Piano students and their teachers want a player to feel a finger pattern faster than he or she can yet play it. A conservatory's training laboratory therefore needs a powered hand exoskeleton for the right hand. The player relaxes. The device lifts and lowers each finger at its knuckle and moves the thumb as well, each digit on its own. Nothing hard may lie under the fingers, which must still feel the keys.

It is worn indoors on a warm, slightly damp hand by players with no technical help. The other hand must be able to free any digit without tools.

It has to fit an adult hand and a standard keyboard. Keys lie 23.5 mm apart. Fingers are 19 mm thick at the first bone, and the thumb is 23 mm. Knuckle centres lie about 12 mm under the skin. Measured from the index knuckle, the middle one is 4 mm ahead and 4 mm higher, the ring 2 mm and the little 9 mm nearer the wrist. Fingers also differ in length and splay.

The maker is a small instrument firm. It has the usual machining, sheet-metal and printing equipment, an electronics bench, and suppliers for castings, mouldings, textiles, springs and coatings.

| Need | Target or limit |
|---|---|
| Volume | 10 a year |
| Pace | up to 4 strokes a second, each digit |
| Travel at the knuckle | fingers 45° or more, thumb 18° or more |
| Push on each digit | 8 N rated, never above 15 N |
| Thumb position | set by hand over 25 mm or more |
| Height above the back of the hand | 100 mm at most |
| Width, thumb included | 250 mm at most |
| Mass, with all that is worn | 520 g at most |
| Supply | 7.4 V, 45 W at most |
| Session | 30 minutes |

The designer's answer:

**Turning about a joint I cannot reach**

The knuckle's axis lies inside the hand. The obvious answer is a hinge beside each knuckle. Fingers 19 mm thick at about 23 mm pitch leave 4 mm between them, and one 2 mm plate from each neighbour fills that completely. A curved slide above the knuckle would work, but at 33 mm radius it needs 29 mm of travel for 50°, plus the carriage's length, and any play in it is felt at the finger.

I choose a linkage of two parallelograms. A long link and a bell crank stand on a fixed root link, 24 mm apart, and the inner bar joins them. The inner and outer bars then carry a short carrier, which turns exactly as the long link does, about a point 36 mm from the lower root pivot. That point is 14 mm ahead of the pivot and 33 mm below it. With the pivot 5 mm above the deck, an arched base and a 5 mm pad, it falls 11 to 14 mm under the skin. The four stations stand at 23 mm pitch and follow the line of the knuckles. The middle one is on a 4 mm step.

The long link is 33 + 23 mm. It works from 5° to 55° forward of upright, which gives 50° at the knuckle.

**What the finger asks of a motor**

The strap pulls 27 mm ahead of the knuckle, so 8 N needs 216 N mm there. The alternative to motors on the hand is motors on the desk with sheathed cables. That would take 5 × 24.5 = 122 g off the hand. But sheath friction changes with every bend of the arm, so a torque limit at the motor would no longer be a force limit at the finger. The 15 N ceiling decides it: the servos go on the hand.

I take a digital servo of 35 × 15 × 21 mm with 0.75 N m at stall, 600° a second unloaded, and a limit set at 0.3 N m. An 18.5 mm crank pushes a rod to the bell crank's 16.5 mm arm, so the knuckle turns 1.10 to 1.16 times as far as the servo. The rated push then takes 216 × 1.16 = 250 N mm of the 300.

Each servo's shaft lies across the hand. From its own linkage's mid-plane, the case reaches out to 33 mm, well over the pitch, so four will not stand in one row. Index and little finger get front servos with 24 mm rods. Middle and ring get servos 26 mm further back with 50 mm rods. The crank geometry stays nearly the same.

A tail on each crank meets two lugs on its cradle at link angles of about 2.5° and 58°, just beyond the working range. The servos are zeroed on these stops.

**Plates, bars and pins**

The outer bar carries its highest force near upright. At the torque limit the cuff pushes 10 N, so the bar takes 10 × 27 / (23 × sin 28°) = 25 N. That bends the long link's two plates by about 270 N mm at the middle pivot, only some 6 MPa in 8 × 2 mm aluminium 6061. Stress does not set the 2 mm. The countersunk M2 heads and the grip on the pressed pins do.

The bars are 6 mm acetal and run dry on 2 mm steel pins in holes reamed to 2.03 mm. The thumb's outer bar is the worst case: 300 / (23 × sin 23°) = 33 N with its link upright, or 33 / (2 × 5.7) = 2.9 MPa. That is at most about 0.03 MPa m/s, against 0.1 for dry acetal, so I leave out bushes. Spacers and posts hold the plates 6.2 mm apart.

At ten sets a year nothing earns a mould. Plates are laser-cut, then reamed and countersunk in a jig. Bars are milled with their holes in the same set-up. Brackets, cradles, cranks, saddles and the base are sintered from PA12 powder, which allows ribbed shells but asks for escape holes in every hollow. The screws that fix the drives, the cover and the hand straps to the base go into brass inserts.

**Letting the finger settle**

No fixed cuff suits every finger's length and splay. Each finger's cuff hangs on a slotted rail that slides 2 mm each way and swivels 10° on a shoulder screw. Plain clearance would rattle at every reversal, so five disc springs press the rail on a PTFE shoe with 37 N. With the cuff slid fully forward, the rail starts to lift at about 37 × 7.7 / 34.2 = 8.3 N, or at 7.7 N with springs 7.5 % weak, as DIN 2093 allows. The rated push needs stiffer ones.

A padded saddle lies on the first bone. A 10 mm hook-and-loop strap runs underneath, soft against the keys, and tears open. A thumbscrew jacks the strap's buckle up to tighten it.

**The thumb**

A fifth finger linkage would swing the thumb down under the index finger and need an interlock. I lay the linkage flat instead, so that it moves the thumb toward the palm through 20°. The servo sits on the pivot's axis and drives directly. At 26 mm reach, 8 N needs 208 N mm.

The whole unit hangs under a slotted plate and slides 32 mm when a wing nut is loosened. At the torque limit the thumb pushes 11.5 N about 80 mm from the bolt and tries to turn the unit with 920 N mm. I estimate that a hand-tight nut holds about 1550 N mm, to be tested. A keel and two gussets stiffen the base below the plate. The thumb strap is clamped by a self-tightening latch with a lifting tongue.

**Leads, assembly and service**

Five leads gather under a cover at the wrist, on a board with a 1.5 A fuse for each servo. Without their current limits, five stalled servos would draw 5 × 1.2 = 6 A, and the inlet has three 2 A poles for each side of the supply. Sleeves are tied down at both ends so that no pull reaches a plug on the board. The supply and a latching stop button stay on the desk.

Each finger's linkage and cuff are built on their bracket and screwed to the base from below. The servo drive then slides in sideways until its pin enters the rod, and a clip keeps the rod on. The order is middle, ring, index, little. The thumb unit, board and cover follow, then pad and straps. The hand straps come off for washing with the drives in place.

**Check against the brief**

- Volume, 10 a year: met. No piece needs its own mould or die.
- Pace, 4 a second: to be tested over 30°, missed over the full travel. A 30° stroke peaks at 377° a second, or 343° at the servo, where its torque line still gives 0.32 N m. The thumb's 20° needs only 251°, also to be tested. The full 50° peaks at 571° at the servo, which leaves almost nothing under load. Even 45° leaves only 0.11 N m. If the buyer needs that at full pace, the servos must reach 571 / (1 − 300 / 750) = 950° a second unloaded at the same torque, and so be heavier. Each could then draw 1.2 × 950 / 600 = 1.9 A at stall, but the second current limit, under Push, holds five to 5 × 1.9 × 390 / 750 = 4.9 A, or 37 W.
- Travel: met without load, 49° and 19° after dead travel.
- Push: 8 N not yet shown as a steady push. It takes 8 × 29 × 1.16 = 269 of the 300 N mm when a cuff is slid fully forward; if the pivots' friction, to be tested, takes more than the other 31, the torque limit must rise. The torque limit keeps the steady push to 11.5 N or less, but the peak as a moving finger lands on the key is to be tested against the 15 N. A stalled servo without the limit would push up to 29 N, which is why the stop button cuts all five. The button comes too late for a finger, so each servo is bought with a second limit on its motor's current, in its driver's hardware, which is set by a resistor, on a force gauge, between 300 and 15 × 26 = 390 N mm. It does not catch the gears' momentum, so the landing is to be tested at the servo's full speed too. If a peak passes 15 N, the drives need a yielding spring, which isn't in the model yet.
- Thumb setting: met, 32 mm.
- Height: met, about 82 mm with a link upright.
- Width: met, about 227 mm with the thumb fully in.
- Mass: missed. My estimate by pieces is close to 600 g, about 15 % over, and faster servos would add to it. That is the price of motors on the hand. I ask the buyer: may it stay so if a spring balancer over the keyboard carries the excess, at some cost in reach? The model that follows still has the 600° a second servos and no balancer.
- Supply: met, 7.4 × 6 = 44.4 W.
- Session: to be tested for servo heat, once the servo's maker has given the continuous torque.
- Freeing a digit: met by strap and latch, not yet timed.
- Nothing hard under the fingers: met. Only the strap's overlap lies there.
- Fit: met for the brief's knuckles; the swivels take up the 3 × 0.5 = 1.5 mm between stations and keys. Putting it on alone is to be tried.
- Damp hand: not shown. The bare aluminium parts must be anodised against sweat.

Other weak spots stay open. The pivots add up to about 1° of dead travel. Without stiffer springs, a cuff can rock under the rated push. I expect the thumb cuff to give about 1 mm under 8 N. That takes 2.2° more and leaves about 17°, under the 18° asked, so its rod must be stiffer. The thumb and index straps pass within about 0.5 mm if both digits reach their hard stops with the finger fully splayed. That give can close the gap, so the thumb strap must be narrower. The thumb swings but does not strike its key; I ask the buyer whether that will do.

design.py (build123d, millimetres) builds the pieces and their assembly, and ends with product, the parts list, where each made piece names the folder of its shop programs. Its other words: bodies: what moves as one, the first standing still; joins: how the copies of a body hold; joints: a tree, each at 0 in the pose drawn; stops: copies that meet at the end of a range; loops: pins that close a linkage; couples: gears, screws, belts and cables; cables: drawn only; order: each copy with the way it comes from, and how far; show: about six seconds of the product at work; stands: false if it is held, hung or bolted down; mounted: what a wall, door or bench holds; yearly: how many are made in a year; spec: the ratings, loads, sizes and flows of such a product; drives: what moves each axis; tools: tool points with their payload. Part 1 of 3:

FILE: design.py
"""Hand exoskeleton for piano training, right hand.

Each digit is turned about its knuckle by a servo and a remote-centre linkage of two parallelograms.
x runs across the hand toward the thumb, y toward the wrist, z up from the back of the hand.
"""

from collections import defaultdict
from itertools import cycle, pairwise
from math import acos, asin, atan2, copysign, cos, degrees, radians, sin, tan

from build123d import *


# Linkage, in its own plane (y, z) about the lower root pivot
ROOT, LEAN = 24, 23  # between the root pivots, and how far their line leans back
LINK, THUMB_LINK, TIP = 33, 38, 23  # root to middle pivot; middle pivot to tip
BAR = 36  # outer bar, and root pivot to knuckle
BELL_ARM, BELL_ANGLE, BELL_SPACER = 16.5, 32, (22, -4)
LINK_R, PLATE_T, BAR_T, GAP, EDGE = 4, 2, 6, 6.2, 0.3
SIDE_X = GAP / 2 + PLATE_T
ROOT_PINS, STAY_PIN, STAY_R = [(11.5, -0.5), (19.5, 18)], (42, 18), 3
POST_W = 7.5  # the carrier's row of holes, ahead of its pivots
POST_SCREWS, POST_PINS = [(12, POST_W), (-5.3, POST_W)], [(8, POST_W), (-1.3, POST_W)]
STROKE, THUMB_STROKE = (5, 55), (0, 20)  # the controller's limits of the long link's lean, forward from upright
CRANK_STOPS, THUMB_STOPS = (60, 109.5), (-2, 22)  # the hard stops, 2 to 3 degrees of lean beyond: the crank's angle, the thumb's lean
PIN_D, PIN_L, DRIVE_PIN_L, PIN_HOLE = 2, 10, 16, 1.98
PIVOT_HOLE, ROOT_HOLLOW = 2.03, (13.5, 9, 9)  # the reamed acetal runs dry on the pins; a hole that lightens the root link
SPACER_D, SPACER_HOLE = 3.5, 3.6

# Screw holes: clearance, countersink, insert seat, pilot of the 2.2 tapping screw
CLEAR = {2: 2.2, 2.5: 2.7, 3: 3.2, 4: 4.5}
SINK = {2: 4.5, 3: 6.7}
INSERT_L, INSERT_DEPTH, INSERT_D = 4, 5.5, {2: 3, 2.5: 3.5, 3: 4}
PILOT, PILOT_DEPTH, TAPPING_CLEAR, HEAD_ROOM = 1.7, 7.5, 2.4, 4.4

# Servo: output axis z, top face at z = 0, output end toward +x
SERVO_L, SERVO_W, SERVO_H, SERVO_R, SERVO_END = 35, 15, 21, 3, 7.5
SERVO_BOSS, BOSS_H, SHAFT_D, HORN_T, HORN_TOP, HORN_PCD = 13, 1.5, 6, 3, 4.7, 9
SERVO_SCREWS, SERVO_THREAD = [(-23.5, -4), (-23.5, 4)], 4.5
SERVO_MID = SERVO_END - SERVO_L / 2
HORN_SCREWS = [(0, -HORN_PCD / 2), (0, HORN_PCD / 2)]
LEAD_X, LEAD_WELL, PLAY = 1, 0.5, 0.2
HORN_ROOM = (SERVO_BOSS + 1.2, 1.2)  # the relief round the turning horn
VOLTS, SERVO_AMPS = 7.4, 1.2  # the current at stall
PAYLOAD, FINGER_NEWTONS = 0.4, 8  # at the cuff: a relaxed digit's weight and stiffness with a key's 0.6 N, in kg; and the rated push

# Finger drive, about the lower root pivot
FOOT_Z, SERVO_X, SERVO_Z = -5, 12, 24
SERVO_Y, ROD = {"short": 32, "long": 58}, {"short": 24, "long": 50}
CRANK, CRANK_X, CRANK_T, HUB_R, ROD_R = 18.5, 3.9, 4.9, 8, 3.5
CRANK_EYE, CRANK_PIN_D, CRANK_FLANGE_D, CRANK_PIN_THREAD = 4, 3.95, 7.5, 5
CRANK_STUB, CRANK_GROOVE, CRANK_WASHER = (4.05, CRANK_T - 0.3), (3.2, 0.65), (6, 0.5)  # diameter and length; the groove is for DIN 6799 3.2
CRANK_PIN_END = CRANK_X + GAP / 2 + CRANK_GROOVE[1] + 1.2
STOP_R, STOP_X, TAIL_ANGLE, LUG_ANGLE = (HUB_R + 0.6, 12.5), SIDE_X + 0.5, 32, 35  # the crank's tail swings between two lugs of the cradle
CHEEK = [(2.8, FOOT_Z), (23.5, FOOT_Z), (23.5, 22), (14.2, 22)]
FORK, FOOT_Y, FOOT_H, FOOT_W, BRACKET_SCREWS = 6.2, 18, 8, 16, [(0, 21.5), (0, 30)]  # screwed from below
WALL, SERVO_WALL, CAP_X, SKIRT_X, CAP_Z = 2, 2.5, 24, 16.5, 10
CRADLE_SCREWS, COLUMN = [(12.5, -12.3), (16, 12)], 6  # screwed from below
GUARD_Z, GUARD_H, GUARD_X, GUARD_Y, GUARD_TAB = 17.5, 12, (20.5, 40.5), (-3.5, 15), 3

# Cuff: origin on the rail's top face at its swivel screw, the finger pointing to -y
SWIVEL = (-9.5, 2.5)  # on the carrier, along and ahead of its pivots
POST_TOP, POST_BACK, POST_FRONT, HEEL = 15, 4.6, 11, (-4.6, -6)
SHOULDER, SWIVEL_HEAD, SWIVEL_THREAD = (4, 6), (8, 1.5), (3, 4)  # the swivel screw: diameter and length
SHOE_W, SHOE_T, THRUST_D, LINER_T, SHIM_T = 8, 0.8, 9, 0.5, 0.3  # PTFE over and under the rail, and a steel seat for the springs
DISC, DISCS = (4.2, 8, 0.2), 5  # DIN 2093 C 8: bore, diameter and thickness
STOP_PIN_Y, STOP_PIN_L, STOP_PIN_DEPTH, CUFF_SLIDE = -6.2, 5, 2, 2  # the cuff slides so far each way
RAIL_L, RAIL_W, RAIL_T, RAIL_TAIL, RAIL_SLOT_W = 34, 10, 3, 10, SHOULDER[0] + PLAY
RAIL_SLOT = (CUFF_SLIDE - PLAY / 2, -17)  # the centres of its ends
SPRING_H = SHOULDER[1] - SHOE_T - RAIL_T - LINER_T - SHIM_T
KEY_BACK = STOP_PIN_Y - PIN_D / 2 - CUFF_SLIDE
CUFF_SWING = degrees(asin((RAIL_SLOT_W - PIN_D) / 2 / -STOP_PIN_Y))
JACK_Y, SADDLE_SCREW_Y = -24.5, -RAIL_L
SADDLE_BACK, SADDLE_ROWS = -7, [(0, 6.6, -40.2), (-5, 7.7, -41.5), (-15.2, 7.9, -40.5)]  # z, half width, nose
SADDLE_ROOM, SADDLE_WALL = (6.3, -39), 1.2  # half width and nose of the closed hollow over the finger's seat
FINGER_Z, FINGER_R, PAD_T, PAD_Y = SHOE_T - SWIVEL[0] - LINK, 9.5, 1, -23
STRAP_W, STRAP_T, BRIDGE_W, BRIDGE_Z = 10, 1, 11, (4.5, 8)
BUCKLE = (17.5, 14, 3.3)
NUT_D, NUT_SEAT, NUT_FLANGE = 4.55, 4.5, (6.5, 0.8)
EYELET_BORE, EYELET_D, EYELET_T = NUT_SEAT, 7, 0.25
NUT_TOP = BRIDGE_Z[1] + STRAP_T + 2 * EYELET_T
KNOB_D, KNOB_H, KNOB_Z, KNOB_HUB, JACK_D, JACK_PITCH = 12, 4, 24.5, (6, 3), 3, 0.5
JACK_TOP, SET_SCREW_Z, SET_SCREW_L = KNOB_Z - KNOB_H - KNOB_HUB[1], 22.3, 4
STUB, KNOB_BORE, RELIEF, COLLAR, JOURNAL = (2.35, 5.6), (2.4, 5.8), (2.4, 1.5), (5, 1), (2.95, 4.8)  # diameter and length
CLIP_GROOVE, CLIP_D, CLIP_T, CLIP_Z = (2.3, 0.8), 6, 0.6, -RAIL_T - 0.05  # DIN 6799
JACK_TRAVEL = (COLLAR[1] + NUT_FLANGE[1] - BRIDGE_Z[0], JACK_TOP - NUT_TOP)  # the nut on the collar, and under the knob
STRAP_TOP, STRAP_LOW, LAP = (BRIDGE_Z[1] + NUT_TOP) / 2, FINGER_Z - FINGER_R, STRAP_T + 0.05  # the ends overlap under the finger
STRAP_SIDE = [(FINGER_R, -3, 5), (6.1, 3.5, 3), (6.1, STRAP_TOP, 1.5)]
FINGER_STRAP = [(LAP - FINGER_R, FINGER_Z + 6.5), (LAP - FINGER_R, STRAP_LOW, 8.3), (FINGER_R, STRAP_LOW, 9.4), *STRAP_SIDE,
                *((-x, z, r) for x, z, r in reversed(STRAP_SIDE)), (-FINGER_R, STRAP_LOW - LAP, 9.35), (5.55, STRAP_LOW - LAP, 10.45), (9, STRAP_LOW + 3.8)]

# Hand base: its deck is z = 0
DECK_Z, DECK_T, PITCH = 160, 4, 23
SKIN_T, RIB, BOSS_R, PAD_HOLE = 1.5, 1.2, 3.5, 6  # the arch is a closed, ribbed shell
MID_X = -1.5 * PITCH
# The stations follow the line of the knuckles: x, y, step of the deck, side of the servo, drive, the long link's lean, splay of the cuff
FINGERS = {
    "index": (0, 0, 0, 1, "short", 54, 8),
    "middle": (-PITCH, -4, 4, 1, "long", 9, 2),
    "ring": (-2 * PITCH, 2, 0, -1, "long", 54, 3),
    "little": (-3 * PITCH, 9, 0, -1, "short", 16, 3),
}
FRONT_Y, SIDE_FRONT_Y, DECK_BACK = -9, 5, 104.5  # the front edge falls back with the knuckles, toward the little finger
FRONT = [(-68, SIDE_FRONT_Y), (-26, FRONT_Y)]
DECK = [(23, FRONT_Y), (23, 17), (39, 27), (39, 34), (21, 34), (21, 66), (17.5, 92), (-6, DECK_BACK), (-65, DECK_BACK), (-80, 96), (-80, 63), (-96, 55), (-96, 30),
        (-92, 26), (-92, SIDE_FRONT_Y), *FRONT]
ARCH_CENTRE, ARCH_R, ARCH_SLOPES = (-PITCH, -56.5), 50, (18, 7)  # the crown, and the slopes toward the thumb and the little finger
ARCH_X, ARCH_Y, TAIL_X, TAIL_Y, BEVEL = (11, -80), 44, (RIB / 2, -68), 77.5, (3.5, 35)
SCOOP, SCOOP_LIP = (18, -4.4, 5), 1.2  # room for the tail of the raised index finger's rail: width, back and corner
ROOM_FRONT = [(-68, 8), (-42, -1)]
ESCAPES = [(x, y) for x in (-PITCH / 2, -2.5 * PITCH) for y in (12, 33, 57)] + [(MID_X, y) for y in (12, 33, 67)] + [(x, y) for x in (5, -74.5) for y in (14, 35)]
KEEL_X, KEEL_Y, KEEL_Z = (14, 18), (39, 88), -6  # a rib under the thumb plate's screws, tied to the arch by two gussets
GUSSET, GUSSET_T = [(12.5, -10), (16, KEEL_Z), (16, 0)], 2.5
WING_POCKETS = [[(-94, 31), (-90, 27), (-85.5, 27), (-85.5, 33), (-82, 33), (-82, 49), (-89, 49), (-89, 56), (-94, 53.5)], [(13, 24), (21, 18.5), (37, 28), (37, 32), (19, 32), (19, 37), (13, 37)],
                [(-78, 79), (-62, 79), (-62, 98), (-66, 102), (-78, 95)], [(-10, 80), (12, 80), (12, 92.5), (-6, 102), (-10, 98)], [(-54, 96.5), (-18, 96.5), (-18, 102.5), (-54, 102.5)]]
HAND_PAD_T, HAND_PAD_X = 5, (ARCH_X[0] - 1, ARCH_X[1] + 1)
ANCHOR, ANCHOR_X, ANCHOR_SCREW = (12, 20, 15), 50.5, (6.5, -7)  # its screws' line passes the middle of the hand at this y and z
TAB_T, TAB_EYE, TAB_SLOT, TAB_BAR, TAB_DROP = 1.5, 3.2, (11, 2), 2.5, 13.5  # the palm strap is looped round its bar, so far under its screw
PALM_W, PALM_NECK, PALM_TILT, PALM_TURN, PALM_LOOP = 25, 10, 15, -8, 2
SEWN = 1.5  # a loop's end lies on its strap for so many widths, and is bar-tacked there
PALM_STRAP = [(ANCHOR_X, -TAB_DROP), (41, -35, 16), (24, -53, 20), (-26, -53)]
PALM_FLAP = [(-ANCHOR_X, -TAB_DROP), (-48, -38, 12), (-33, -54, 14), (15, -54)]
WRIST_Y, WRIST_W, WRIST_SCREWS = 58, 25, [-7, 7]
WRIST_STRAP = [(1, -4.5), (13, -4.5, 3), (13, -50, 17), (-48, -50)]
WRIST_FLAP = [(-68.5, -4.5), (-80.5, -4.5, 3), (-80.5, -51, 22), (-8, -51)]
WRIST_CLAMP, WRIST_CLAMP_X, CLAMP_SQUEEZE = (22, 6, 2), [5, -72.5], 0.2  # screwed from below, so that the straps come off for washing
WRIST_SEATS = [(x, WRIST_Y + y) for x in WRIST_CLAMP_X for y in WRIST_SCREWS]
COVER_X, COVER_Y, COVER_L, COVER_W, COVER_H, COVER_WALL = -36, 87, 58, 23, 19.5, 1.2
SPINE, SPINE_BLEND, COVER_FOOT, COVER_SCREWS = (9, 52, 9), 8, 2.5, [(MID_X, 55.5), (-59, 101), (-13, 101)]
EYES, TIE_W = [(-72, 9), (-1, 6.5)], 2.5  # x of the open saddles that the sleeves are tied to, and the sleeves' diameters
EYE_Y, EYE_Z, EYE_L, EYE_BRIDGE, SLEEVE_END = COVER_Y + 3, 9, 6, 2, 5

# Distribution board
BOARD, BOARD_Z, BOARD_WELL, BOARD_HOLES = (51, 18, 1.6), 1.5, (48, 16, 2.5), [(-21.5, 4.5), (21.5, 4.5)]
BOARD_HOLE_D = 2.5  # clears the 2.2 tapping screws
SOCKET_PITCH, SOCKET_HOLE, SOCKET_H, PLUG_H = 2, 0.75, 6, 8  # JST PH
SERVO_SOCKETS = {name: (9.5 * k, -4.6) for k, name in enumerate(["little", "ring", "middle", "index", "thumb"], -2)}
INLET, INLET_POLES = (-8.5, 5.4), 7

# Cable box: origin in the middle of its underside
BOX_AT, BOX_TURN, BOX, BOX_WALL = (-50, 103, -134), 35, (43, 17, 30), 1.2
BOX_SCREWS = [(x, z) for x in (4 - BOX[0] / 2, BOX[0] / 2 - 4) for z in (4, BOX[2] - 4)]
LID_T, PLUG_X, PLUG_Y, PLUG_D, PLUG_L, BOOT_L = 1.5, -7, -1, 8, 12, 14

# Thumb plate and its setting
THUMB_PLATE = [(21, 40, 2), (43, 40, 8), (35, 112, 4), (10, 88, 3), (10, 78, 3), (-3, 78, 3.5), (-3, 69.5, 3), (10, 49, 2), (21, 49, 1)]
PLATE_SCREWS = [(16, 54), (1, 74), (16, 85)]  # the second, over the arch, takes the thumb's roll
CLAMP_AT, SLOT_TURN, SLOT_W, RIB_L, SETTING, WASHER_T = (33.5, 62), 7, 4.5, 19, (-8, 24), 0.8
CLAMP_WASHER = (4.3, 12, 1)  # ISO 7093 M4, under the bolt's head: bore, diameter and thickness

# Thumb unit, in the frame of its linkage: x down, y back, z outward
THUMB_AT, THUMB_TILT, THUMB_LEAN = (49, 33, -38), (3, 5, 26), 2
THUMB_SERVO_X, THUMB_SERVO_TURN, BAND_H, EARS = -16.7, 27, 9, [13, -33.5]
LEVER_W, LEVER_TAIL, THUMB_LUG_H = 10, (84, 109), 6  # the lever and its tail meet the two sides of a lug of the cradle
EAR_SEAT, LEVER_SEAT, FRAME_SEAT, BOLT_SEAT, LUG_T = 1.5, 1, 5, 6, 6  # how deep the heads lie, and the drop link's lugs
HANGER_TOP, FRAME_TOP, FRAME_LOW, ARM_X = -50, -8, 0, (-14.2, -7)
FRAME_BLOCK = [(18, -5), (26, -5), (37.5, 3), (37.5, 22), (24, 22), (24, 12), (18, 3)]
FRAME_SHELF = [(3, -5), (20, -5), (26, 12), (15, 12), (2, 14), (0, 8)]
FRAME_ARM = [(30, 15), (37.5, 15), (37.5, 64), (23, 64), (23, 56), (20.5, 52), (23, 47), (30, 42)]
ARM_FRONT, ARM_BACK = 23, 37.5
FRAME_POST, FRAME_POST_X, TIE_Z = (33, 69, 13), (-23, 0), 61
HANGER = [(19, -8.5, 1), (32, -10.5, 12), (43, -10.5, 4), (46, -4, 4), (46, 4, 2), (37.5, 6.5, 2), (35, 12, 3), (30, 14, 5), (19, 14, 4)]
HANGER_SHELF, SHELF_X, HANGER_SCREWS = [(31, 2), (46, 2), (46, 29), (37, 29), (31, 14)], -22, [(27, 9.5), (33, 6.5)]
HANGER_ROOM = [(21, -6.2), (25.5, -6.9), (25.5, 2), (35.5, 5.5), (33.5, 10.3), (29.5, 12), (21, 12)]
HANGER_ESCAPES = [-19.5, -32]  # let the powder out
BRACE_Y = 43  # the brace is a rigid frame behind the servo
BRACE = [(-2, 3), (7, 7), (30.5, 42), (34.5, 68), (28, 44), (5, 10)]  # (x, z)
BRACE_ROOT, BRACE_TIP, BRACE_TOP = [(-2, 3), (6, 9)], (34.5, 68), [(-16, 71.5), (-5, 71.5)]
STAY_HOLES = [(-18, 18), BRACE_TOP[0]]
DROP_Y, DROP_HOLES = 19, [(-26.5, -18.5), (-5, -13.7), (3, -13.4)]
DROP_LINK = [(-30.5, -22.5, 3), (-12, -18, 5), (-4, -19.5, 6), (6, -17, 6), (16.5, -8.5, 1.2), (14.5, -6.5, 1.2), (3, -9, 8), (-10, -10, 8), (-30.5, -15.5, 3)]
BRACKET_Z, BRACKET_Y, BRACKET_H, BRACKET_T = (8, 49), (38, 68), 8, 1
BRACKET_FIXINGS, WRAP_AT, SLEEVE_AT, WRAP_D = [(41.5, 12), (41.5, 25)], (53, 14), (60, 43), 4
THUMB_ROD = [  # sections: x, y from, y to, z from, z to, corner
    (15, POST_BACK, 11.5, 0, GAP, 1),
    (3, POST_BACK, 15.5, 0, GAP + 0.3, 2),
    (-8, POST_BACK, 19, -1.5, GAP + 0.8, 3.2),
    (-15, 7, 20, -4, GAP + 1.2, 4),
    (-24, 10.5, 20, -4, GAP + 1.2, 3.5),
]

# Thumb cuff: origin in the middle of the thumb, x outward, y back, z up
CUFF_X, CUFF_REACH = 6, 26
THUMB_R, CUFF_W, FLANGE_T = 12.5, 17, 3
CUFF_FLANGE = [(-11.5, 10.9, 1.1), (-8, 7.5, 0.3), (0, 0, 0.3), (10.6, -5.5, 0.3), (10.6, -10, 1.5), (17.3, -7, 3), (19.2, -2, 3), (15.5, 4.8, 0.8), (22.7, 5.8, 1.5), (22.3, 17.5, 4), (10.5, 26.5, 6)]
CUFF_CORE = [(-8.5, 8, 0.3), (10.6, -5.5, 0.3), (10.6, -8.8, 0.8), (12.5, -8, 1), (14.1, -0.6, 1), (16.8, 0.2, 0.5), (16.8, 2.8, 0.5), (13.9, 7, 3), (13.9, 18.5, 3.5), (9.9, 23.8, 4.5),
             (-9.8, 10.7, 0.8)]
CUFF_RECESS, RECESS_DEPTH = [(1.5, 14.6), (9.3, 20.6), (12.5, 17), (12.5, 7.5), (8, 12)], 7
CUFF_SCREW, CUFF_PIN, SPIGOT = (18.4, 10), (17, 16.3), (5.4, 2)
LOOP_PIN, THUMB_LOOP, THUMB_STRAP_W, STRAP_TAIL_W = (15.9, -3.2), 1.6, 10, 6.5
THUMB_STRAP = [LOOP_PIN, (13.1, -8.6, 2.5), (0, -14, 11), (-14, -5.5, 11), (-10.5, 11, 3), (10, 24.5, 5), (14.4, 18.6, 4), (14.4, 7.5, 4), (35, -23)]

# Thumb latch, about its pivot on the cuff's screw
CUFF_GAP = CUFF_W - 2 * FLANGE_T
LATCH_W, LATCH_HUB, LATCH_HORN = CUFF_GAP - 0.5, 2.9, (7.6, 44)  # the horn's length and angle
LATCH_TONGUE = [(5, -3, 6), (4.2, -11.5, 0.9), (1.4, -3.5, 2)]
CAM_R, CAM_THROW, CAM_GROOVES = 3.1, (1, 230), [150, 170, 190, 210]  # the eccentric squeezes the strap to 0.75, rising at 11 degrees
LATCH_HOME = -20  # pressed so much further, it has squeezed the strap to half, and its tongue lies on the tail

# Cable ways
WIRE_D, WIRE_PITCH, WIRE_BEND, WIRE_Z = 1.1, 1.15, 3.5, 15.2
HOOD_WAY = [(36.6, 0), (36.6, 11), (27.5, 11)]
LEAD_WAYS = {
    "index": [(18, 50, 6.5), (18, 70, 6.5), (5, 80, 6.5), (-4, 80.5, 9), (-10, 90.5, 14)],
    "middle": [(1, 78, 11.5), (-5, 82, 13), (-11, 90.5, 15.5)],
    "ring": [(-73, 81, 7), (-65, 82, 12), (-59, 90.5, 15.5)],
    "little": [(-86, 61, 3.5), (-76.5, 79, 3.5), (-66, 80.5, 6.5), (-63, 90.5, 14)],
}
TIE_WAY, WRAP_WAY = [(-24.8, 23, TIE_Z), (-24.8, 32, TIE_Z)], [(-32, 40, 54), (-42, 47.5, 37)]
BUNDLE_WAY = [(-107, EYE_Y, EYE_Z), (-107, 94, -50)]


# ---------------------------------------------------------------- sketches and small geometry

def polar(length, angle):
    return Vector(length * cos(radians(angle)), length * sin(radians(angle)))


def grown(points, radius):
    """The outline that lies one radius outside a polygon of hole centres."""
    with BuildSketch() as sketch:
        Polygon(*points, align=None)
        offset(amount=radius)
    return sketch.sketch


def stadium(length, radius):
    """A round-ended strip from the origin along x."""
    with BuildSketch() as sketch:
        with Locations((length / 2, 0)):
            SlotCenterToCenter(length, 2 * radius)
    return sketch.sketch


def sector(inner, outer, start, end):
    """A piece of a ring about the origin, between two angles."""
    with BuildSketch() as sketch:
        with BuildLine():
            arcs = [CenterArc((0, 0), radius, start, end - start) for radius in (inner, outer)]
            for side in (0, 1):
                Line(arcs[0] @ side, arcs[1] @ side)
        make_face()
    return sketch.sketch


def corner_arc(before, corner, after, radius):
    """Start, middle and end of the arc that rounds a corner, and the angle that it turns through."""
    back, on = (before - corner).normalized(), (after - corner).normalized()
    half = radians(back.get_angle(on)) / 2
    reach = radius / tan(half)
    return corner + back * reach, corner + (back + on).normalized() * (radius / sin(half) - radius), corner + on * reach, 180 - 2 * degrees(half)


def path_arcs(path):
    """The rounded corners of an open path of (x, y, radius)."""
    points = [Vector(p[:2]) for p in path]
    return [corner_arc(*points[k - 1:k + 2], path[k][2]) for k in range(1, len(path) - 1)]


def path_runs(path):
    """Start and end of the straights between them."""
    arcs = path_arcs(path)
    return list(zip([Vector(path[0]), *(a[2] for a in arcs)], [*(a[0] for a in arcs), Vector(path[-1])]))


def course(path):
    """The whole path as one wire."""
    runs = [Edge.make_line(*run) for run in path_runs(path)]
    bends = [Edge.make_three_point_arc(*arc[:3]) for arc in path_arcs(path)]
    return Wire([runs[0], *(edge for pair in zip(bends, runs[1:]) for edge in pair)])


def along(path, point):
    """How far along a path a point of it lies."""
    wire = course(path)
    return wire.length * wire.param_at_point(wire.closest_points(Vector(point))[0])


def looped(path, radius, lap, side):
    """A strap's path with a loop round its first point. The end comes back on the left (1) or right (-1), and lies on the strap for the length of the lap."""
    centre, corner, after = (Vector(p[:2]) for p in path[:3])
    run = (corner - centre).normalized().rotate(Axis.Z, side * degrees(asin(radius / (corner - centre).length)))
    out, neck = run.rotate(Axis.Z, side * 90), 2.5 * radius - LAP
    loop = [(-radius, -radius, radius - 0.1), (-radius, radius, radius - 0.1), (radius / 2, radius, 1.5 * STRAP_T), (neck, LAP - radius, 1.5 * STRAP_T)]
    back = [(centre + run * ahead + out * aside, bend) for ahead, aside, bend in loop]
    beyond, end = lap + neck - (corner - centre).dot(run), back[-1][0] + run * lap
    if beyond > 0:  # the lap goes on round the outside of the first bend
        on = (after - corner).normalized()
        beside = on.rotate(Axis.Z, side * 90)
        back.append((corner + (out + beside) * LAP / (1 + out.dot(beside)), path[1][2] + LAP))
        end = back[-1][0] + on * beyond
    return [(end.X, end.Y), *((p.X, p.Y, bend) for p, bend in reversed(back)), *path[1:]]


def rounded(corners):
    """A polygon of (x, y, radius)."""
    arcs = path_arcs([corners[-1], *corners, corners[0]])
    with BuildSketch() as sketch:
        with BuildLine():
            for last, arc in zip(arcs[-1:] + arcs, arcs):
                Line(last[2], arc[0])
                ThreePointArc(*arc[:3])
        make_face()
    return sketch.sketch


def band(path, thickness):
    """The section of a strap or sheet whose middle follows a path of (x, y, radius)."""
    with BuildSketch() as sketch:
        with BuildLine():
            add(course(path))
        trace(line_width=thickness)
    return sketch.sketch


def polygon(points):
    with BuildSketch() as sketch:
        Polygon(*points, align=None)
    return sketch.sketch


def prism(sketch, plane, start, end, mode=Mode.ADD):
    """Extrudes a sketch, laid on a plane, between two heights above that plane."""
    extrude(plane.offset(start) * sketch, amount=end - start, dir=plane.z_dir, mode=mode)


def block(x, y, z, mode=Mode.ADD):
    """A box between two values on each axis."""
    with Locations((min(x), min(y), min(z))):
        Box(*(abs(b - a) for a, b in (x, y, z)), align=Align.MIN, mode=mode)


def bore(at, along, diameter, depth, mode=Mode.SUBTRACT):
    with Locations(Plane(at, z_dir=along)):
        Cylinder(diameter / 2, depth, align=(Align.CENTER, Align.CENTER, Align.MIN), mode=mode)


def sink(at, along, size, depth):
    """A countersunk clearance hole for an ISO 10642 screw."""
    with Locations(Plane(at, z_dir=-Vector(along))):
        CounterSinkHole(CLEAR[size] / 2, SINK[size] / 2, depth, counter_sink_angle=90)


def lead_in(at, along, diameter, depth):
    """A bore whose mouth is chamfered."""
    bore(at, along, diameter, depth)
    with Locations(Plane(at, z_dir=along)):
        Cone(diameter / 2 + EDGE, diameter / 2 - EDGE, 2 * EDGE, align=(Align.CENTER, Align.CENTER, Align.MIN), mode=Mode.SUBTRACT)


def turned(profile):
    """Revolves a profile of (radius, z) about z."""
    revolve(Plane.XZ * polygon(profile), Axis.Z)


def groove(top, diameter, width):
    """The groove for a clip, in a shaft along z."""
    with BuildSketch(Plane.XY.offset(top)) as gap:
        Circle(diameter)
        Circle(diameter / 2, mode=Mode.SUBTRACT)
    extrude(gap.sketch, amount=-width, mode=Mode.SUBTRACT)


def break_edges(part, size=EDGE):
    ends = part.faces().filter_by(Plane.XY).group_by(Axis.Z)
    chamfer([e for face in (*ends[0], *ends[-1]) for e in face.outer_wire().edges()], size)


UP, DOWN, RIGHT, LEFT, BACK, FORWARD = (0, 0, 1), (0, 0, -1), (1, 0, 0), (-1, 0, 0), (0, 1, 0), (0, -1, 0)
ACROSS = Plane(origin=(0, 0, 0), x_dir=(1, 0, 0), z_dir=(0, -1, 0))  # sketches in (x, z), heights toward -y
ROOT_TOP = polar(ROOT, 90 - LEAN)
BELL_EYE = tuple(polar(BELL_ARM, -BELL_ANGLE))[:2]

HAND = Pos(0, 0, DECK_Z)
THUMB = Pos(THUMB_AT) * Rot(*THUMB_TILT) * Rot(0, 90, 0)
SLOT = Pos(*CLAMP_AT) * Rot(0, 0, 90 + SLOT_TURN)
PALM = Pos(MID_X, *ANCHOR_SCREW) * Rot(0, 0, PALM_TURN) * Rot(PALM_TILT, 0, 0) * ACROSS.location
TABS = [PALM * Plane((side * (ANCHOR_X - TAB_T / 2), 0, 0), x_dir=FORWARD, z_dir=(side, 0, 0)).location for side in (1, -1)]
THUMB_SERVO = Pos(THUMB_SERVO_X, ROOT_TOP.X, ROOT_TOP.Y) * Rot(-THUMB_SERVO_TURN, 0, 0) * Rot(0, 90, 0)
KNUCKLE = polar(-BAR, 90 - LEAN)  # the remote centre; the axis of every cuff runs through it
THUMB_CUFF = Pos(CUFF_X, KNUCKLE.X, KNUCKLE.Y) * Rot(THUMB_LEAN, 0, 0) * Pos(0, -CUFF_REACH, 0) * Rot(0, -90, 0)


def pivots(lean, link=LINK):
    """The pivots of a linkage whose long link leans so far forward."""
    middle, tip = polar(link, 90 + lean), polar(link + TIP, 90 + lean)
    return {"root": Vector(), "top": ROOT_TOP, "middle": middle, "tip": tip, "elbow": ROOT_TOP + middle,
            "heel": middle + KNUCKLE, "toe": tip + KNUCKLE, "eye": ROOT_TOP + polar(BELL_ARM, 90 + lean - BELL_ANGLE)}


def crank_angle(lean, drive):
    """Where the crank points, from +y, for that lean of the long link."""
    reach = pivots(lean)["eye"] - Vector(SERVO_Y[drive], SERVO_Z)
    return degrees(atan2(reach.Y, reach.X) - acos((CRANK**2 + reach.length**2 - ROD[drive]**2) / (2 * CRANK * reach.length)))


def flat(point, angle, x):
    """The place of a flat piece in a linkage: at a pivot, pointing at an angle from +y, its underside at x."""
    return Plane.YZ.location * Pos(point.X, point.Y, x) * Rot(0, 0, angle)


def finger_frame(name):
    x, y, step = FINGERS[name][:3]
    return Pos(x, y, step - FOOT_Z)


def ear_points():
    """The thumb cradle's two screws, (y, z) in the thumb unit."""
    return [tuple((THUMB_SERVO * Pos(x, 0, 0)).position)[1:] for x in EARS]


# ---------------------------------------------------------------- side plates: x along the link, y forward

PLATES = {  # outline, pin holes, screw holes
    "long link": (lambda: stadium(LINK + TIP, LINK_R), [(0, 0), (LINK, 0), (LINK + TIP, 0)], [(LINK / 2, 0)]),
    "thumb link": (lambda: stadium(THUMB_LINK + TIP, LINK_R), [(0, 0), (THUMB_LINK, 0), (THUMB_LINK + TIP, 0)], [(THUMB_LINK / 2, 0)]),
    "thumb rocker": (lambda: stadium(THUMB_LINK, LINK_R), [(0, 0), (THUMB_LINK, 0)], [(THUMB_LINK / 2, 0)]),
    "bell crank": (lambda: grown([(0, 0), BELL_EYE, (LINK, 0)], LINK_R), [(0, 0), BELL_EYE, (LINK, 0)], [BELL_SPACER]),
    "carrier": (lambda: grown([(0, 0), (TIP, 0), *POST_SCREWS], LINK_R), [(0, 0), (TIP, 0), *POST_PINS], POST_SCREWS),
}


def side_plate(kind, hand=1):
    outline, pins, screws = PLATES[kind]
    with BuildPart() as plate:
        prism(outline(), Plane.XY, 0, PLATE_T)
        break_edges(plate)
        for x, y in pins:
            lead_in((x, y, 0), UP, PIN_HOLE, PLATE_T)
        for x, y in screws:
            sink((x, y, PLATE_T), DOWN, 2, PLATE_T)
        if hand < 0:
            mirror(about=Plane.XZ, mode=Mode.REPLACE)
    return plate.part


def make_long_link():
    return side_plate("long link")


def make_thumb_link():
    return side_plate("thumb link")


def make_thumb_rocker():
    return side_plate("thumb rocker")


def make_bell_crank_right():
    return side_plate("bell crank")


def make_bell_crank_left():
    return side_plate("bell crank", -1)


def make_carrier_right():
    return side_plate("carrier")


def make_carrier_left():
    return side_plate("carrier", -1)


# ---------------------------------------------------------------- black bars

def root_outline(stay):
    with BuildSketch() as sketch:
        add(grown([(0, 0), *ROOT_PINS, tuple(ROOT_TOP)[:2]], LINK_R))
        if stay:
            with Locations(ROOT_PINS[1]):
                add(stadium(STAY_PIN[0] - ROOT_PINS[1][0], STAY_R))
            fillet(sketch.vertices().filter_by(lambda v: abs(abs(v.Y - STAY_PIN[1]) - STAY_R) < 0.01 and v.X < STAY_PIN[0] - 1), 3)
    return sketch.sketch


def brace_outline():
    (top, z), (x, tip) = BRACE_TOP[0], BRACE_TIP
    return rounded([(top - 4, z - 3.5, 3), (0, z - 3.5, 20), (x + 3, tip - 4, 3.3), (x + 4, tip + 3, 3.3), (1, z + 3.5, 20), (top - 4, z + 3.5, 3)])


BARS = {  # outline, pivots, other holes as (x, y, diameter)
    "outer bar": (lambda: stadium(BAR, LINK_R), [(0, 0), (BAR, 0)], []),
    "inner bar": (lambda: stadium(BAR + ROOT, LINK_R), [(0, 0), (BAR, 0), (BAR + ROOT, 0)], []),
    "short rod": (lambda: stadium(ROD["short"], ROD_R), [(0, 0)], [(ROD["short"], 0, CRANK_EYE)]),
    "long rod": (lambda: stadium(ROD["long"], ROD_R), [(0, 0)], [(ROD["long"], 0, CRANK_EYE)]),
    "short root link": (lambda: root_outline(False), [(0, 0), tuple(ROOT_TOP)[:2]], [ROOT_HOLLOW, *((*p, PIN_D) for p in ROOT_PINS)]),
    "long root link": (lambda: root_outline(True), [(0, 0), tuple(ROOT_TOP)[:2]], [ROOT_HOLLOW, *((*p, PIN_D) for p in (*ROOT_PINS, STAY_PIN))]),
    "brace bar": (brace_outline, [], [(*BRACE_TIP, PIN_D), *((*p, CLEAR[2]) for p in BRACE_TOP)]),
}


def bar(kind):
    outline, eyes, holes = BARS[kind]
    with BuildPart() as part:
        prism(outline(), Plane.XY, 0, BAR_T)
        break_edges(part)
        for x, y, diameter in [*((*p, PIVOT_HOLE) for p in eyes), *holes]:
            if diameter <= CRANK_EYE:
                lead_in((x, y, BAR_T), DOWN, diameter, BAR_T)
            else:
                bore((x, y, BAR_T), DOWN, diameter, BAR_T)
    return part.part


def make_outer_bar():
    return bar("outer bar")


def make_inner_bar():
    return bar("inner bar")


def make_short_rod():
    return bar("short rod")


def make_long_rod():
    return bar("long rod")


def make_short_root_link():
    return bar("short root link")


def make_long_root_link():
    return bar("long root link")


def make_brace_bar():
    return bar("brace bar")


# ---------------------------------------------------------------- turned pieces

def make_spacer():
    with BuildPart() as spacer:
        bore((0, 0, 0), UP, SPACER_D, GAP, Mode.ADD)
        bore((0, 0, 0), UP, 2, GAP)  # M2
    return spacer.part


def make_crank_pin():
    """A knurled stub, shorter than the crank is thick, so that its screw draws the flange tight; a journal for the rod, and a groove for its clip."""
    (stub_d, top), r, flange, end = CRANK_STUB, CRANK_PIN_D / 2, GAP / 2 - CRANK_X, -CRANK_PIN_END
    with BuildPart() as pin:
        turned([(0, end), (r, end), (r, flange), (CRANK_FLANGE_D / 2, flange), (CRANK_FLANGE_D / 2, 0), (stub_d / 2, 0), (stub_d / 2, top - EDGE), (stub_d / 2 - EDGE, top), (0, top)])
        chamfer(pin.faces().sort_by(Axis.Z)[0].edges(), EDGE)
        groove(flange - GAP, *CRANK_GROOVE)
        bore((0, 0, top), DOWN, 2, CRANK_PIN_THREAD)  # M2
        bore((0, 0, top), DOWN, 1.6, CRANK_PIN_THREAD + 1.5)
    return pin.part


def make_strap_nut():
    """Its flange lifts the buckle from below; its shank is knurled in the bridge, and centres the strap's eyelet above it."""
    (flange_d, flange_h), r, bridge, top = NUT_FLANGE, NUT_D / 2, BRIDGE_Z[0], NUT_TOP
    with BuildPart() as nut:
        turned([(JACK_D / 2, bridge - flange_h), (flange_d / 2, bridge - flange_h), (flange_d / 2, bridge), (r, bridge), (r, top - EDGE), (r - EDGE, top), (JACK_D / 2, top)])  # M3
    return nut.part


def make_thumbscrew():
    """Its collar, on z = 0, bears on the rail; turning it jacks the buckle up and tightens the strap. Its plain stub passes through the nut."""
    with BuildPart() as screw:
        bore((0, 0, 0), DOWN, *JOURNAL, Mode.ADD)
        bore((0, 0, 0), UP, *COLLAR, Mode.ADD)
        bore((0, 0, COLLAR[1]), UP, *RELIEF, Mode.ADD)
        bore((0, 0, JACK_TOP), DOWN, JACK_D, JACK_TOP - COLLAR[1] - RELIEF[1], Mode.ADD)  # M3
        bore((0, 0, JACK_TOP), UP, *STUB, Mode.ADD)
        chamfer(screw.faces().sort_by(Axis.Z)[-1].edges(), EDGE)
        groove(CLIP_Z, *CLIP_GROOVE)
    return screw.part


def make_knob():
    """Held by a set screw; it comes off to change the strap."""
    rim, hub, under = KNOB_D / 2, KNOB_HUB[0] / 2, KNOB_Z - KNOB_H
    with BuildPart() as knob:
        turned([(0, JACK_TOP), (hub, JACK_TOP), (hub, under), (rim - EDGE, under), (rim, under + EDGE), (rim, KNOB_Z), (0, KNOB_Z)])
        bore((0, 0, JACK_TOP), UP, *KNOB_BORE)
        bore((0, 0, SET_SCREW_Z), BACK, 2, rim)  # M2
    return knob.part


# ---------------------------------------------------------------- finger cuff

def post_outline():
    low, (heel_top, heel_back) = SWIVEL[0], HEEL
    return rounded([(low, heel_back, 0.5), (low + 2, heel_back, 1), (heel_top, -1, 2), (heel_top, POST_BACK, 1.6), (POST_TOP, POST_BACK, 2.5), (POST_TOP, POST_FRONT, 2.5), (low, POST_FRONT, 0.5)])


def make_cuff_post():
    with BuildPart() as post:
        prism(post_outline(), Plane.XY, 0, GAP)
        for x, y in POST_SCREWS:
            bore((x, y, 0), UP, 2, GAP)  # M2
        for x, y in POST_PINS:
            bore((x, y, 0), UP, PIN_D, GAP)
        bore((*SWIVEL, GAP / 2), RIGHT, 3, HEEL[0] - SWIVEL[0] + 1.2)  # M3
        bore((SWIVEL[0], SWIVEL[1] - STOP_PIN_Y, GAP / 2), RIGHT, PIN_HOLE, STOP_PIN_DEPTH + 0.5)
    return post.part


def slot_between(back, front, width, mode=Mode.ADD):
    """A round-ended strip along y, between the centres of its ends."""
    with Locations((0, (back + front) / 2)):
        SlotCenterToCenter(back - front, width, rotation=90, mode=mode)


def shoe_outline():
    back, front = SWIVEL[1] - HEEL[1], SWIVEL[1] - POST_FRONT
    with BuildSketch() as sketch:
        with Locations((0, (back + front) / 2)):
            RectangleRounded(SHOE_W, back - front, 2)
        Circle((SHOULDER[0] + PLAY) / 2, mode=Mode.SUBTRACT)
        with Locations((0, STOP_PIN_Y)):
            Circle((PIN_D + PLAY) / 2, mode=Mode.SUBTRACT)
    return sketch.sketch


def make_swivel_shoe():
    """Lines the post's whole foot. The springs press the rail on it with 37 N, so that the rated push does not rock the cuff, and they take up the wear."""
    with BuildPart() as shoe:
        prism(shoe_outline(), Plane.XY, 0, SHOE_T)
    return shoe.part


def rail_outline():
    with BuildSketch() as sketch:
        slot_between(RAIL_TAIL - RAIL_W / 2, -RAIL_L, RAIL_W)
        slot_between(*RAIL_SLOT, RAIL_SLOT_W, Mode.SUBTRACT)
    return sketch.sketch


def make_cuff_rail():
    """Its slot slides and swivels on the shoulder of one screw, so that the cuff follows the finger's length and splay."""
    with BuildPart() as rail:
        prism(rail_outline(), Plane.XY, -RAIL_T, 0)
        break_edges(rail)
        bore((0, JACK_Y, 0), DOWN, JACK_D, RAIL_T)
        bore((0, SADDLE_SCREW_Y, 0), DOWN, TAPPING_CLEAR, RAIL_T)
    return rail.part


def saddle_plan(half, back, nose):
    return rounded([(half, back, 2.5), (-half, back, 2.5), (-half, nose, half - 1), (half, nose, half - 1)])


def make_saddle():
    """A closed shell whose seat backs the whole pad. Its key locates it in the rail's slot, and stops the slide."""
    seat, roof, key = FINGER_R + PAD_T, -RAIL_T - SADDLE_WALL, RAIL_SLOT_W - 2 * PLAY
    with BuildPart() as saddle:
        for z, half, nose in SADDLE_ROWS:
            add(Plane.XY.offset(z) * saddle_plan(half, SADDLE_BACK, nose).face())
        loft()
        bore((0, 0, FINGER_Z), FORWARD, 2 * seat, 50)
        with BuildSketch():
            slot_between(0, -RAIL_L, RAIL_W + 2 * PLAY)
            with Locations((0, KEY_BACK)):
                Rectangle(key, KEY_BACK - RAIL_SLOT[1], align=(Align.CENTER, Align.MAX), mode=Mode.SUBTRACT)
            with Locations((0, RAIL_SLOT[1])):
                Circle(key / 2, mode=Mode.SUBTRACT)
        extrude(amount=-RAIL_T, mode=Mode.SUBTRACT)
        with BuildPart(mode=Mode.SUBTRACT):
            prism(saddle_plan(SADDLE_ROOM[0], SADDLE_BACK - SADDLE_WALL, SADDLE_ROOM[1]), Plane.XY, FINGER_Z + seat / 2, roof)
            bore((0, 0, FINGER_Z), FORWARD, 2 * (seat + SADDLE_WALL), 50)
            bore((0, SADDLE_SCREW_Y, 0), DOWN, 5, -FINGER_Z)
        bore((0, JACK_Y, -RAIL_T), DOWN, CLIP_D + 1, SADDLE_WALL)  # room for the clip
        bore((0, KEY_BACK + RAIL_W / 2 + PLAY, 0), DOWN, RAIL_W, 9)  # clears the swivel's springs and lets the powder out
        bore((0, SADDLE_SCREW_Y, -RAIL_T), DOWN, PILOT, PILOT_DEPTH)
    return saddle.part


def arc_pad(outer, start, sweep, length):
    """A strip of foam bent about z."""
    with BuildPart() as pad:
        prism(sector(outer - PAD_T, outer, start, start + sweep), Plane.XY, -length / 2, length / 2)
    return pad.part


PADS = {"finger": (FINGER_R + PAD_T, 46, 88, 30), "thumb": (THUMB_R, -30, 165, CUFF_W)}  # outer radius, first angle, sweep, length


def make_finger_pad():
    return arc_pad(*PADS["finger"])


def make_thumb_pad():
    return arc_pad(*PADS["thumb"])


def make_buckle():
    """The strap's middle lies over its bridge, and its legs drop through the slots beside it."""
    (width, length, height), (low, high) = BUCKLE, BRIDGE_Z
    with BuildPart() as buckle:
        with BuildSketch(Plane.XY.offset(low + 0.5)):
            RectangleRounded(width, length, 2.5)
        extrude(amount=height)
        fillet(buckle.edges().filter_by(Plane.XY), 0.6)
        block((-BRIDGE_W / 2 - STRAP_T - 0.4, BRIDGE_W / 2 + STRAP_T + 0.4), (-STRAP_W / 2 - PLAY, STRAP_W / 2 + PLAY), (0, NUT_TOP), Mode.SUBTRACT)
        with BuildSketch(ACROSS):
            with Locations((0, (low + high) / 2)):
                RectangleRounded(BRIDGE_W, high - low, 1.1)
        extrude(amount=length / 2 - 1, both=True)
        lead_in((0, 0, low), UP, NUT_SEAT, high - low)
    return buckle.part


def sewn(path, radius, side, first, last):
    """Path and widths of a strap that is looped at its first end; its last points have the widths that are listed."""
    whole = looped(path, radius, SEWN * first, side)
    return whole, [first] * (len(whole) - len(last)) + last


STRAPS = {  # path, width at each point of it, holes as (length along it, z, diameter), the ends that are rounded
    "finger": (FINGER_STRAP, [STRAP_W] * len(FINGER_STRAP), [(along(FINGER_STRAP, (0, STRAP_TOP)), 0, EYELET_BORE + 2 * EYELET_T)], []),
    "palm": (*sewn(PALM_STRAP, PALM_LOOP, 1, PALM_NECK, [PALM_W] * 2), [], []),
    "palm flap": (*sewn(PALM_FLAP, PALM_LOOP, -1, PALM_NECK, [PALM_W] * 2), [], []),
    "wrist": (WRIST_STRAP, [WRIST_W] * 4, [(WRIST_CLAMP_X[0] - WRIST_STRAP[0][0], z, CLEAR[2]) for z in WRIST_SCREWS], []),
    "wrist flap": (WRIST_FLAP, [WRIST_W] * 4, [(WRIST_FLAP[0][0] - WRIST_CLAMP_X[1], z, CLEAR[2]) for z in WRIST_SCREWS], []),
    "thumb": (*sewn(THUMB_STRAP, THUMB_LOOP, 1, THUMB_STRAP_W, [STRAP_TAIL_W]), [], [-1]),
}


def strap(kind):
    """Its path lies in x and y, its width along z."""
    path, widths, holes, round_ends = STRAPS[kind]
    wire = course(path)
    with BuildPart() as part:
        for (start, end), (first, last) in zip(path_runs(path), pairwise(widths)):
            run = end - start
            side = polygon([(0, -first / 2), (run.length, -last / 2), (run.length, last / 2), (0, first / 2)])
            prism(side, Plane(start, x_dir=run, z_dir=run.cross(Vector(UP))), -STRAP_T / 2, STRAP_T / 2)
        for arc, width in zip(path_arcs(path), widths[1:]):
            with BuildSketch():
                with BuildLine():
                    ThreePointArc(*arc[:3])
                trace(line_width=STRAP_T)
            extrude(amount=width / 2, both=True)
        for k in round_ends:
            fillet(part.faces().sort_by_distance(path[k])[0].edges().sort_by(SortBy.LENGTH)[:2], widths[k] / 2 - 0.5)
        for length, z, diameter in holes:
            normal = (wire % (length / wire.length)).cross(Vector(UP))
            bore(wire @ (length / wire.length) + Vector(0, 0, z) - normal * STRAP_T, normal, diameter, 2 * STRAP_T)
    return part.part


def make_finger_strap():
    """Back-to-back hook and loop: it opens fully for any finger, and tears open for a quick release."""
    return strap("finger")


def make_palm_strap():
    """Loop tape, sewn round its tab and narrow where it passes the thumb; the flap, of hook tape, closes on it at the size of the hand."""
    return strap("palm")


def make_palm_flap():
    return strap("palm flap")


def make_wrist_strap():
    """Loop tape."""
    return strap("wrist")


def make_wrist_flap():
    return strap("wrist flap")


def make_thumb_strap():
    """Webbing, sewn round a steel pin of the cuff; the latch clamps its tail at any length."""
    return strap("thumb")


# ---------------------------------------------------------------- finger drive

def root_fork():
    """Two cheeks that take a root link on two pins."""
    cheek = rounded([(*p, r) for p, r in zip(CHEEK, (0.5, 0.5, 2, 1))])
    for side in (1, -1):
        with BuildPart() as plate:
            prism(cheek, Plane.YZ, side * FORK / 2, side * SIDE_X)
            chamfer(plate.faces().sort_by(Axis.X)[0 if side > 0 else -1].edges(), EDGE)
        add(plate.part)

def root_bracket(drive):
    end = STAY_PIN[0] + STAY_R if drive == "long" else BRACKET_SCREWS[1][1] + 3
    with BuildPart() as bracket:
        root_fork()
        with BuildSketch(Plane.XY.offset(FOOT_Z)):
            with Locations((0, BRACKET_SCREWS[0][1])):
                RectangleRounded(FOOT_W, 2 * (BRACKET_SCREWS[0][1] - FOOT_Y), 2)
            with Locations((0, (FOOT_Y + end) / 2)):
                Rectangle(2 * SIDE_X, end - FOOT_Y)
        extrude(amount=FOOT_H)
        if drive == "long":  # a second fork takes the root link's stay
            y, z = STAY_PIN
            prism(rounded([(y - 2 * STAY_R, FOOT_Z, 0.5), (end, FOOT_Z, 0.5), (end, z + STAY_R, 2.5), (y - STAY_R, z + STAY_R, 2.5)]), Plane.YZ, -SIDE_X, SIDE_X)
            block((-FORK / 2, FORK / 2), (y - 2 * STAY_R, end), (FOOT_Z + FOOT_H, z + STAY_R), Mode.SUBTRACT)
        for y, z in ROOT_PINS + [STAY_PIN] * (drive == "long"):
            lead_in((SIDE_X, y, z), LEFT, PIN_D, 2 * SIDE_X)
        for x, y in BRACKET_SCREWS:
            bore((x, y, FOOT_Z), UP, INSERT_D[2], INSERT_DEPTH)
    return bracket.part


def make_short_root_bracket():
    return root_bracket("short")


def make_long_root_bracket():
    return root_bracket("long")


def servo_cradle(hand):
    """Origin at the height of the lower root pivot, under the servo's axis. The case slides in from outside."""
    half, top, inner = SERVO_W / 2 + PLAY, SERVO_Z + SERVO_END + PLAY, SERVO_X - SERVO_WALL
    with BuildPart() as cradle:
        prism(rounded([(-half - WALL, FOOT_Z, 0.3), (half + WALL, FOOT_Z, 0.3), (half + WALL, top + WALL, 5.5), (-half - WALL, top + WALL, 5.5)]), Plane.YZ, inner, CAP_X)
        fillet(cradle.faces().sort_by(Axis.X)[0].edges().filter_by(lambda e: e.center().Z > 0), 0.25)
        prism(rounded([(SKIRT_X, FOOT_Z - 5, 1), (CAP_X + 5, FOOT_Z - 5, 1), (CAP_X + 5, CAP_Z, 1), (SKIRT_X, CAP_Z, 1)]), ACROSS, -SERVO_W, SERVO_W, Mode.SUBTRACT)
        for (x, y), height in zip(CRADLE_SCREWS, (FOOT_H, GUARD_Z - FOOT_Z)):
            with BuildSketch(Plane.XY.offset(FOOT_Z)):
                with Locations((x, y)):
                    RectangleRounded(COLUMN, COLUMN + 0.5, 1)
            extrude(amount=height)
            bore((x, y, FOOT_Z), UP, INSERT_D[2], INSERT_DEPTH)
        with BuildSketch(Plane.YZ.offset(inner)):  # lugs that stop the crank's tail
            with Locations((0, SERVO_Z)):
                for stop, side in zip(CRANK_STOPS, (-1, 1)):
                    face = stop + 180 + side * TAIL_ANGLE / 2
                    add(sector(*STOP_R, *sorted((face, face + side * LUG_ANGLE))))
            Rectangle(2 * (half + WALL - EDGE), 2 * top, mode=Mode.INTERSECT)
        extrude(amount=STOP_X - inner)
        pocket = rounded([(-half, FOOT_Z - 5, 1), (half, FOOT_Z - 5, 1), (half, top, SERVO_R), (-half, top, SERVO_R)])
        prism(pocket, Plane.YZ, SERVO_X, CAP_X, Mode.SUBTRACT)
        extrude(Plane.YZ.offset(CAP_X - 0.5) * pocket, amount=0.5, dir=RIGHT, taper=-45, mode=Mode.SUBTRACT)
        bore((inner, 0, SERVO_Z), RIGHT, SERVO_BOSS + 2 * PLAY, SERVO_WALL)
        bore((inner, 0, SERVO_Z), RIGHT, *HORN_ROOM)
        for along, y in SERVO_SCREWS:
            sink((inner, y, SERVO_Z + along), RIGHT, 2, SERVO_WALL)
        bore((*CRADLE_SCREWS[1], GUARD_Z), DOWN, PILOT, PILOT_DEPTH)
        if hand < 0:
            mirror(about=Plane.YZ, mode=Mode.REPLACE)
    return cradle.part


def make_servo_cradle_right():
    return servo_cradle(1)


def make_servo_cradle_left():
    return servo_cradle(-1)


def lead_guard(hand):
    """A hood, open below, over the lead where it leaves the servo and turns toward the wrist."""
    (x, y), (inner, outer), (front, back) = CRADLE_SCREWS[1], GUARD_X, GUARD_Y
    case, cradle, top = SERVO_X + SERVO_H + PLAY, SERVO_W / 2 + WALL + 2 * PLAY, GUARD_Z + GUARD_H
    with BuildPart() as guard:
        for inset, mode in ((0, Mode.ADD), (WALL, Mode.SUBTRACT)):
            with BuildPart(mode=mode) as hood:
                plan = [(inner + inset, front + inset, 4 - inset), (outer - inset, front + inset, 4 - inset), (outer - inset, back - inset, 9 - inset), (inner + inset, back - inset, 3.5 - inset)]
                prism(rounded(plan), Plane.XY, GUARD_Z, top - inset)
                fillet(hood.faces().sort_by(Axis.Z)[-1].edges(), 3 - inset)
        tab = rounded([(x - COLUMN / 2, cradle - 1, 1), (inner + WALL, cradle - 1, 0.5), (inner + WALL, back - 1.5, 0.5), (x - COLUMN / 2, back + 0.5, 2)])
        prism(tab, Plane.XY, GUARD_Z, GUARD_Z + GUARD_TAB)
        block((0, case), (front, cradle - PLAY), (GUARD_Z, top), Mode.SUBTRACT)
        bore((x, y, GUARD_Z), UP, TAPPING_CLEAR, GUARD_TAB)
        if hand < 0:
            mirror(about=Plane.YZ, mode=Mode.REPLACE)
    return guard.part


def make_lead_guard_right():
    return lead_guard(1)


def make_lead_guard_left():
    return lead_guard(-1)


def horn_seat(floor, top, under):
    """The recess that centres a lever on the servo's horn, and its two screws, whose heads lie at under."""
    lead_in((0, 0, top), DOWN, SERVO_BOSS + PLAY, top - floor)
    for x, y in HORN_SCREWS:
        sink((x, y, under), UP, 2, floor - under)
        if under:
            bore((x, y, 0), UP, SINK[2], under)


def lever_outline(length, tip):
    """A hub and a tip, joined by their tangents."""
    lean = degrees(acos((HUB_R - tip) / length))
    with BuildSketch() as sketch:
        with BuildLine():
            hub = CenterArc((0, 0), HUB_R, lean, 360 - 2 * lean)
            nose = CenterArc((length, 0), tip, -lean, 2 * lean)
            Line(hub @ 1, nose @ 0)
            Line(nose @ 1, hub @ 0)
        make_face()
    return sketch.sketch


def make_crank():
    with BuildPart() as crank:
        prism(lever_outline(CRANK, LINK_R), Plane.XY, 0, CRANK_T)
        fillet(crank.faces().sort_by(Axis.Z)[-1].edges(), 0.5)
        prism(sector(HUB_R - 1, STOP_R[1], 180 - TAIL_ANGLE / 2, 180 + TAIL_ANGLE / 2), Plane.XY, STOP_X - CRANK_X, CRANK_T)
        horn_seat(SERVO_X - HORN_TOP - CRANK_X, CRANK_T, 0)
        lead_in((CRANK, 0, 0), UP, CRANK_EYE, CRANK_T)
    return crank.part


# ---------------------------------------------------------------- base, cover and board

def base_screws():
    """The screws of brackets and cradles: (x, y, z of the step that each goes through)."""
    return [(x + side * dx, y + dy, step) for x, y, step, side, drive, *_ in FINGERS.values()
            for dx, dy in (*BRACKET_SCREWS, *((a, b + SERVO_Y[drive]) for a, b in CRADLE_SCREWS))]


def arch(drop, right, left):
    """A path across the hand, so far under the base's arched underside."""
    corner = Vector(ARCH_CENTRE) + polar((ARCH_R - drop) / cos(radians(sum(ARCH_SLOPES) / 2)), 90 - (ARCH_SLOPES[0] - ARCH_SLOPES[1]) / 2)
    ends = [(x, corner.Y - abs(x - corner.X) * tan(radians(slope))) for x, slope in zip((right, left), ARCH_SLOPES)]
    return [ends[0], (corner.X, corner.Y, ARCH_R - drop), ends[1]]


def over_arch(drop, top, right, left):
    """The section between that path and a height."""
    path = arch(drop, right, left)
    with BuildSketch() as sketch:
        with BuildLine():
            add(course(path))
            Polyline(path[-1], (left, top), (right, top), path[0])
        make_face()
    return sketch.sketch


def behind(front):
    """The plan of all that lies behind a front edge."""
    right, left = DECK[0][0], ARCH_X[1] - ANCHOR[0]
    return polygon([(left, DECK_BACK), (left, front[0][1]), *front, (right, front[-1][1]), (right, DECK_BACK)])


def base_rooms():
    """The plan of the arch's hollows, between its ribs and bosses."""
    with BuildSketch() as sketch:
        for (right, left), wall, front, back in ((ARCH_X, SKIN_T, FRONT_Y, ARCH_Y - SKIN_T), (TAIL_X, RIB, ARCH_Y, TAIL_Y - GUSSET_T)):
            with Locations((left + wall, front)):
                Rectangle(right - left - 2 * wall, back - front, align=Align.MIN)
        add(behind(ROOM_FRONT), mode=Mode.INTERSECT)
        with Locations(*((x, 0) for x, *_ in FINGERS.values())):
            Rectangle(RIB, 2 * TAIL_Y, mode=Mode.SUBTRACT)
        with Locations(*((x, y) for x, y, _ in base_screws()), COVER_SCREWS[0], *PLATE_SCREWS, *(tuple((tab * Pos(0, 0, -INSERT_L)).position)[:2] for tab in TABS)):
            Circle(BOSS_R, mode=Mode.SUBTRACT)
    return sketch.sketch


def step_plans():
    """The middle knuckle stands higher, and so do its bracket and its servo: the outline of their step, and of the two hollows in it."""
    x, y, _, _, drive, *_ = FINGERS["middle"]
    left, right, inner, outer = x - FOOT_W / 2, x + FOOT_W / 2, x + SIDE_X + 2, x + CRADLE_SCREWS[1][0] + COLUMN / 2
    front, back = y + CHEEK[0][0] - 1, y + STAY_PIN[0] + STAY_R
    near, far = (y + SERVO_Y[drive] + side * 16 for side in (-1, 1))
    with BuildSketch() as hollows:
        for x0, x1, y0, y1 in ((left, right, front, back), (inner, outer, near, far)):
            with Locations(((x0 + x1) / 2, (y0 + y1) / 2)):
                RectangleRounded(x1 - x0 - 2 * SKIN_T, y1 - y0 - 2 * SKIN_T, 2)
    return rounded([(left, front, 3), (right, front, 3), (right, near, 1), (outer, near, 1), (outer, far, 1), (inner, far, 1), (inner, back, 1), (left, back, 3)]), hollows.sketch
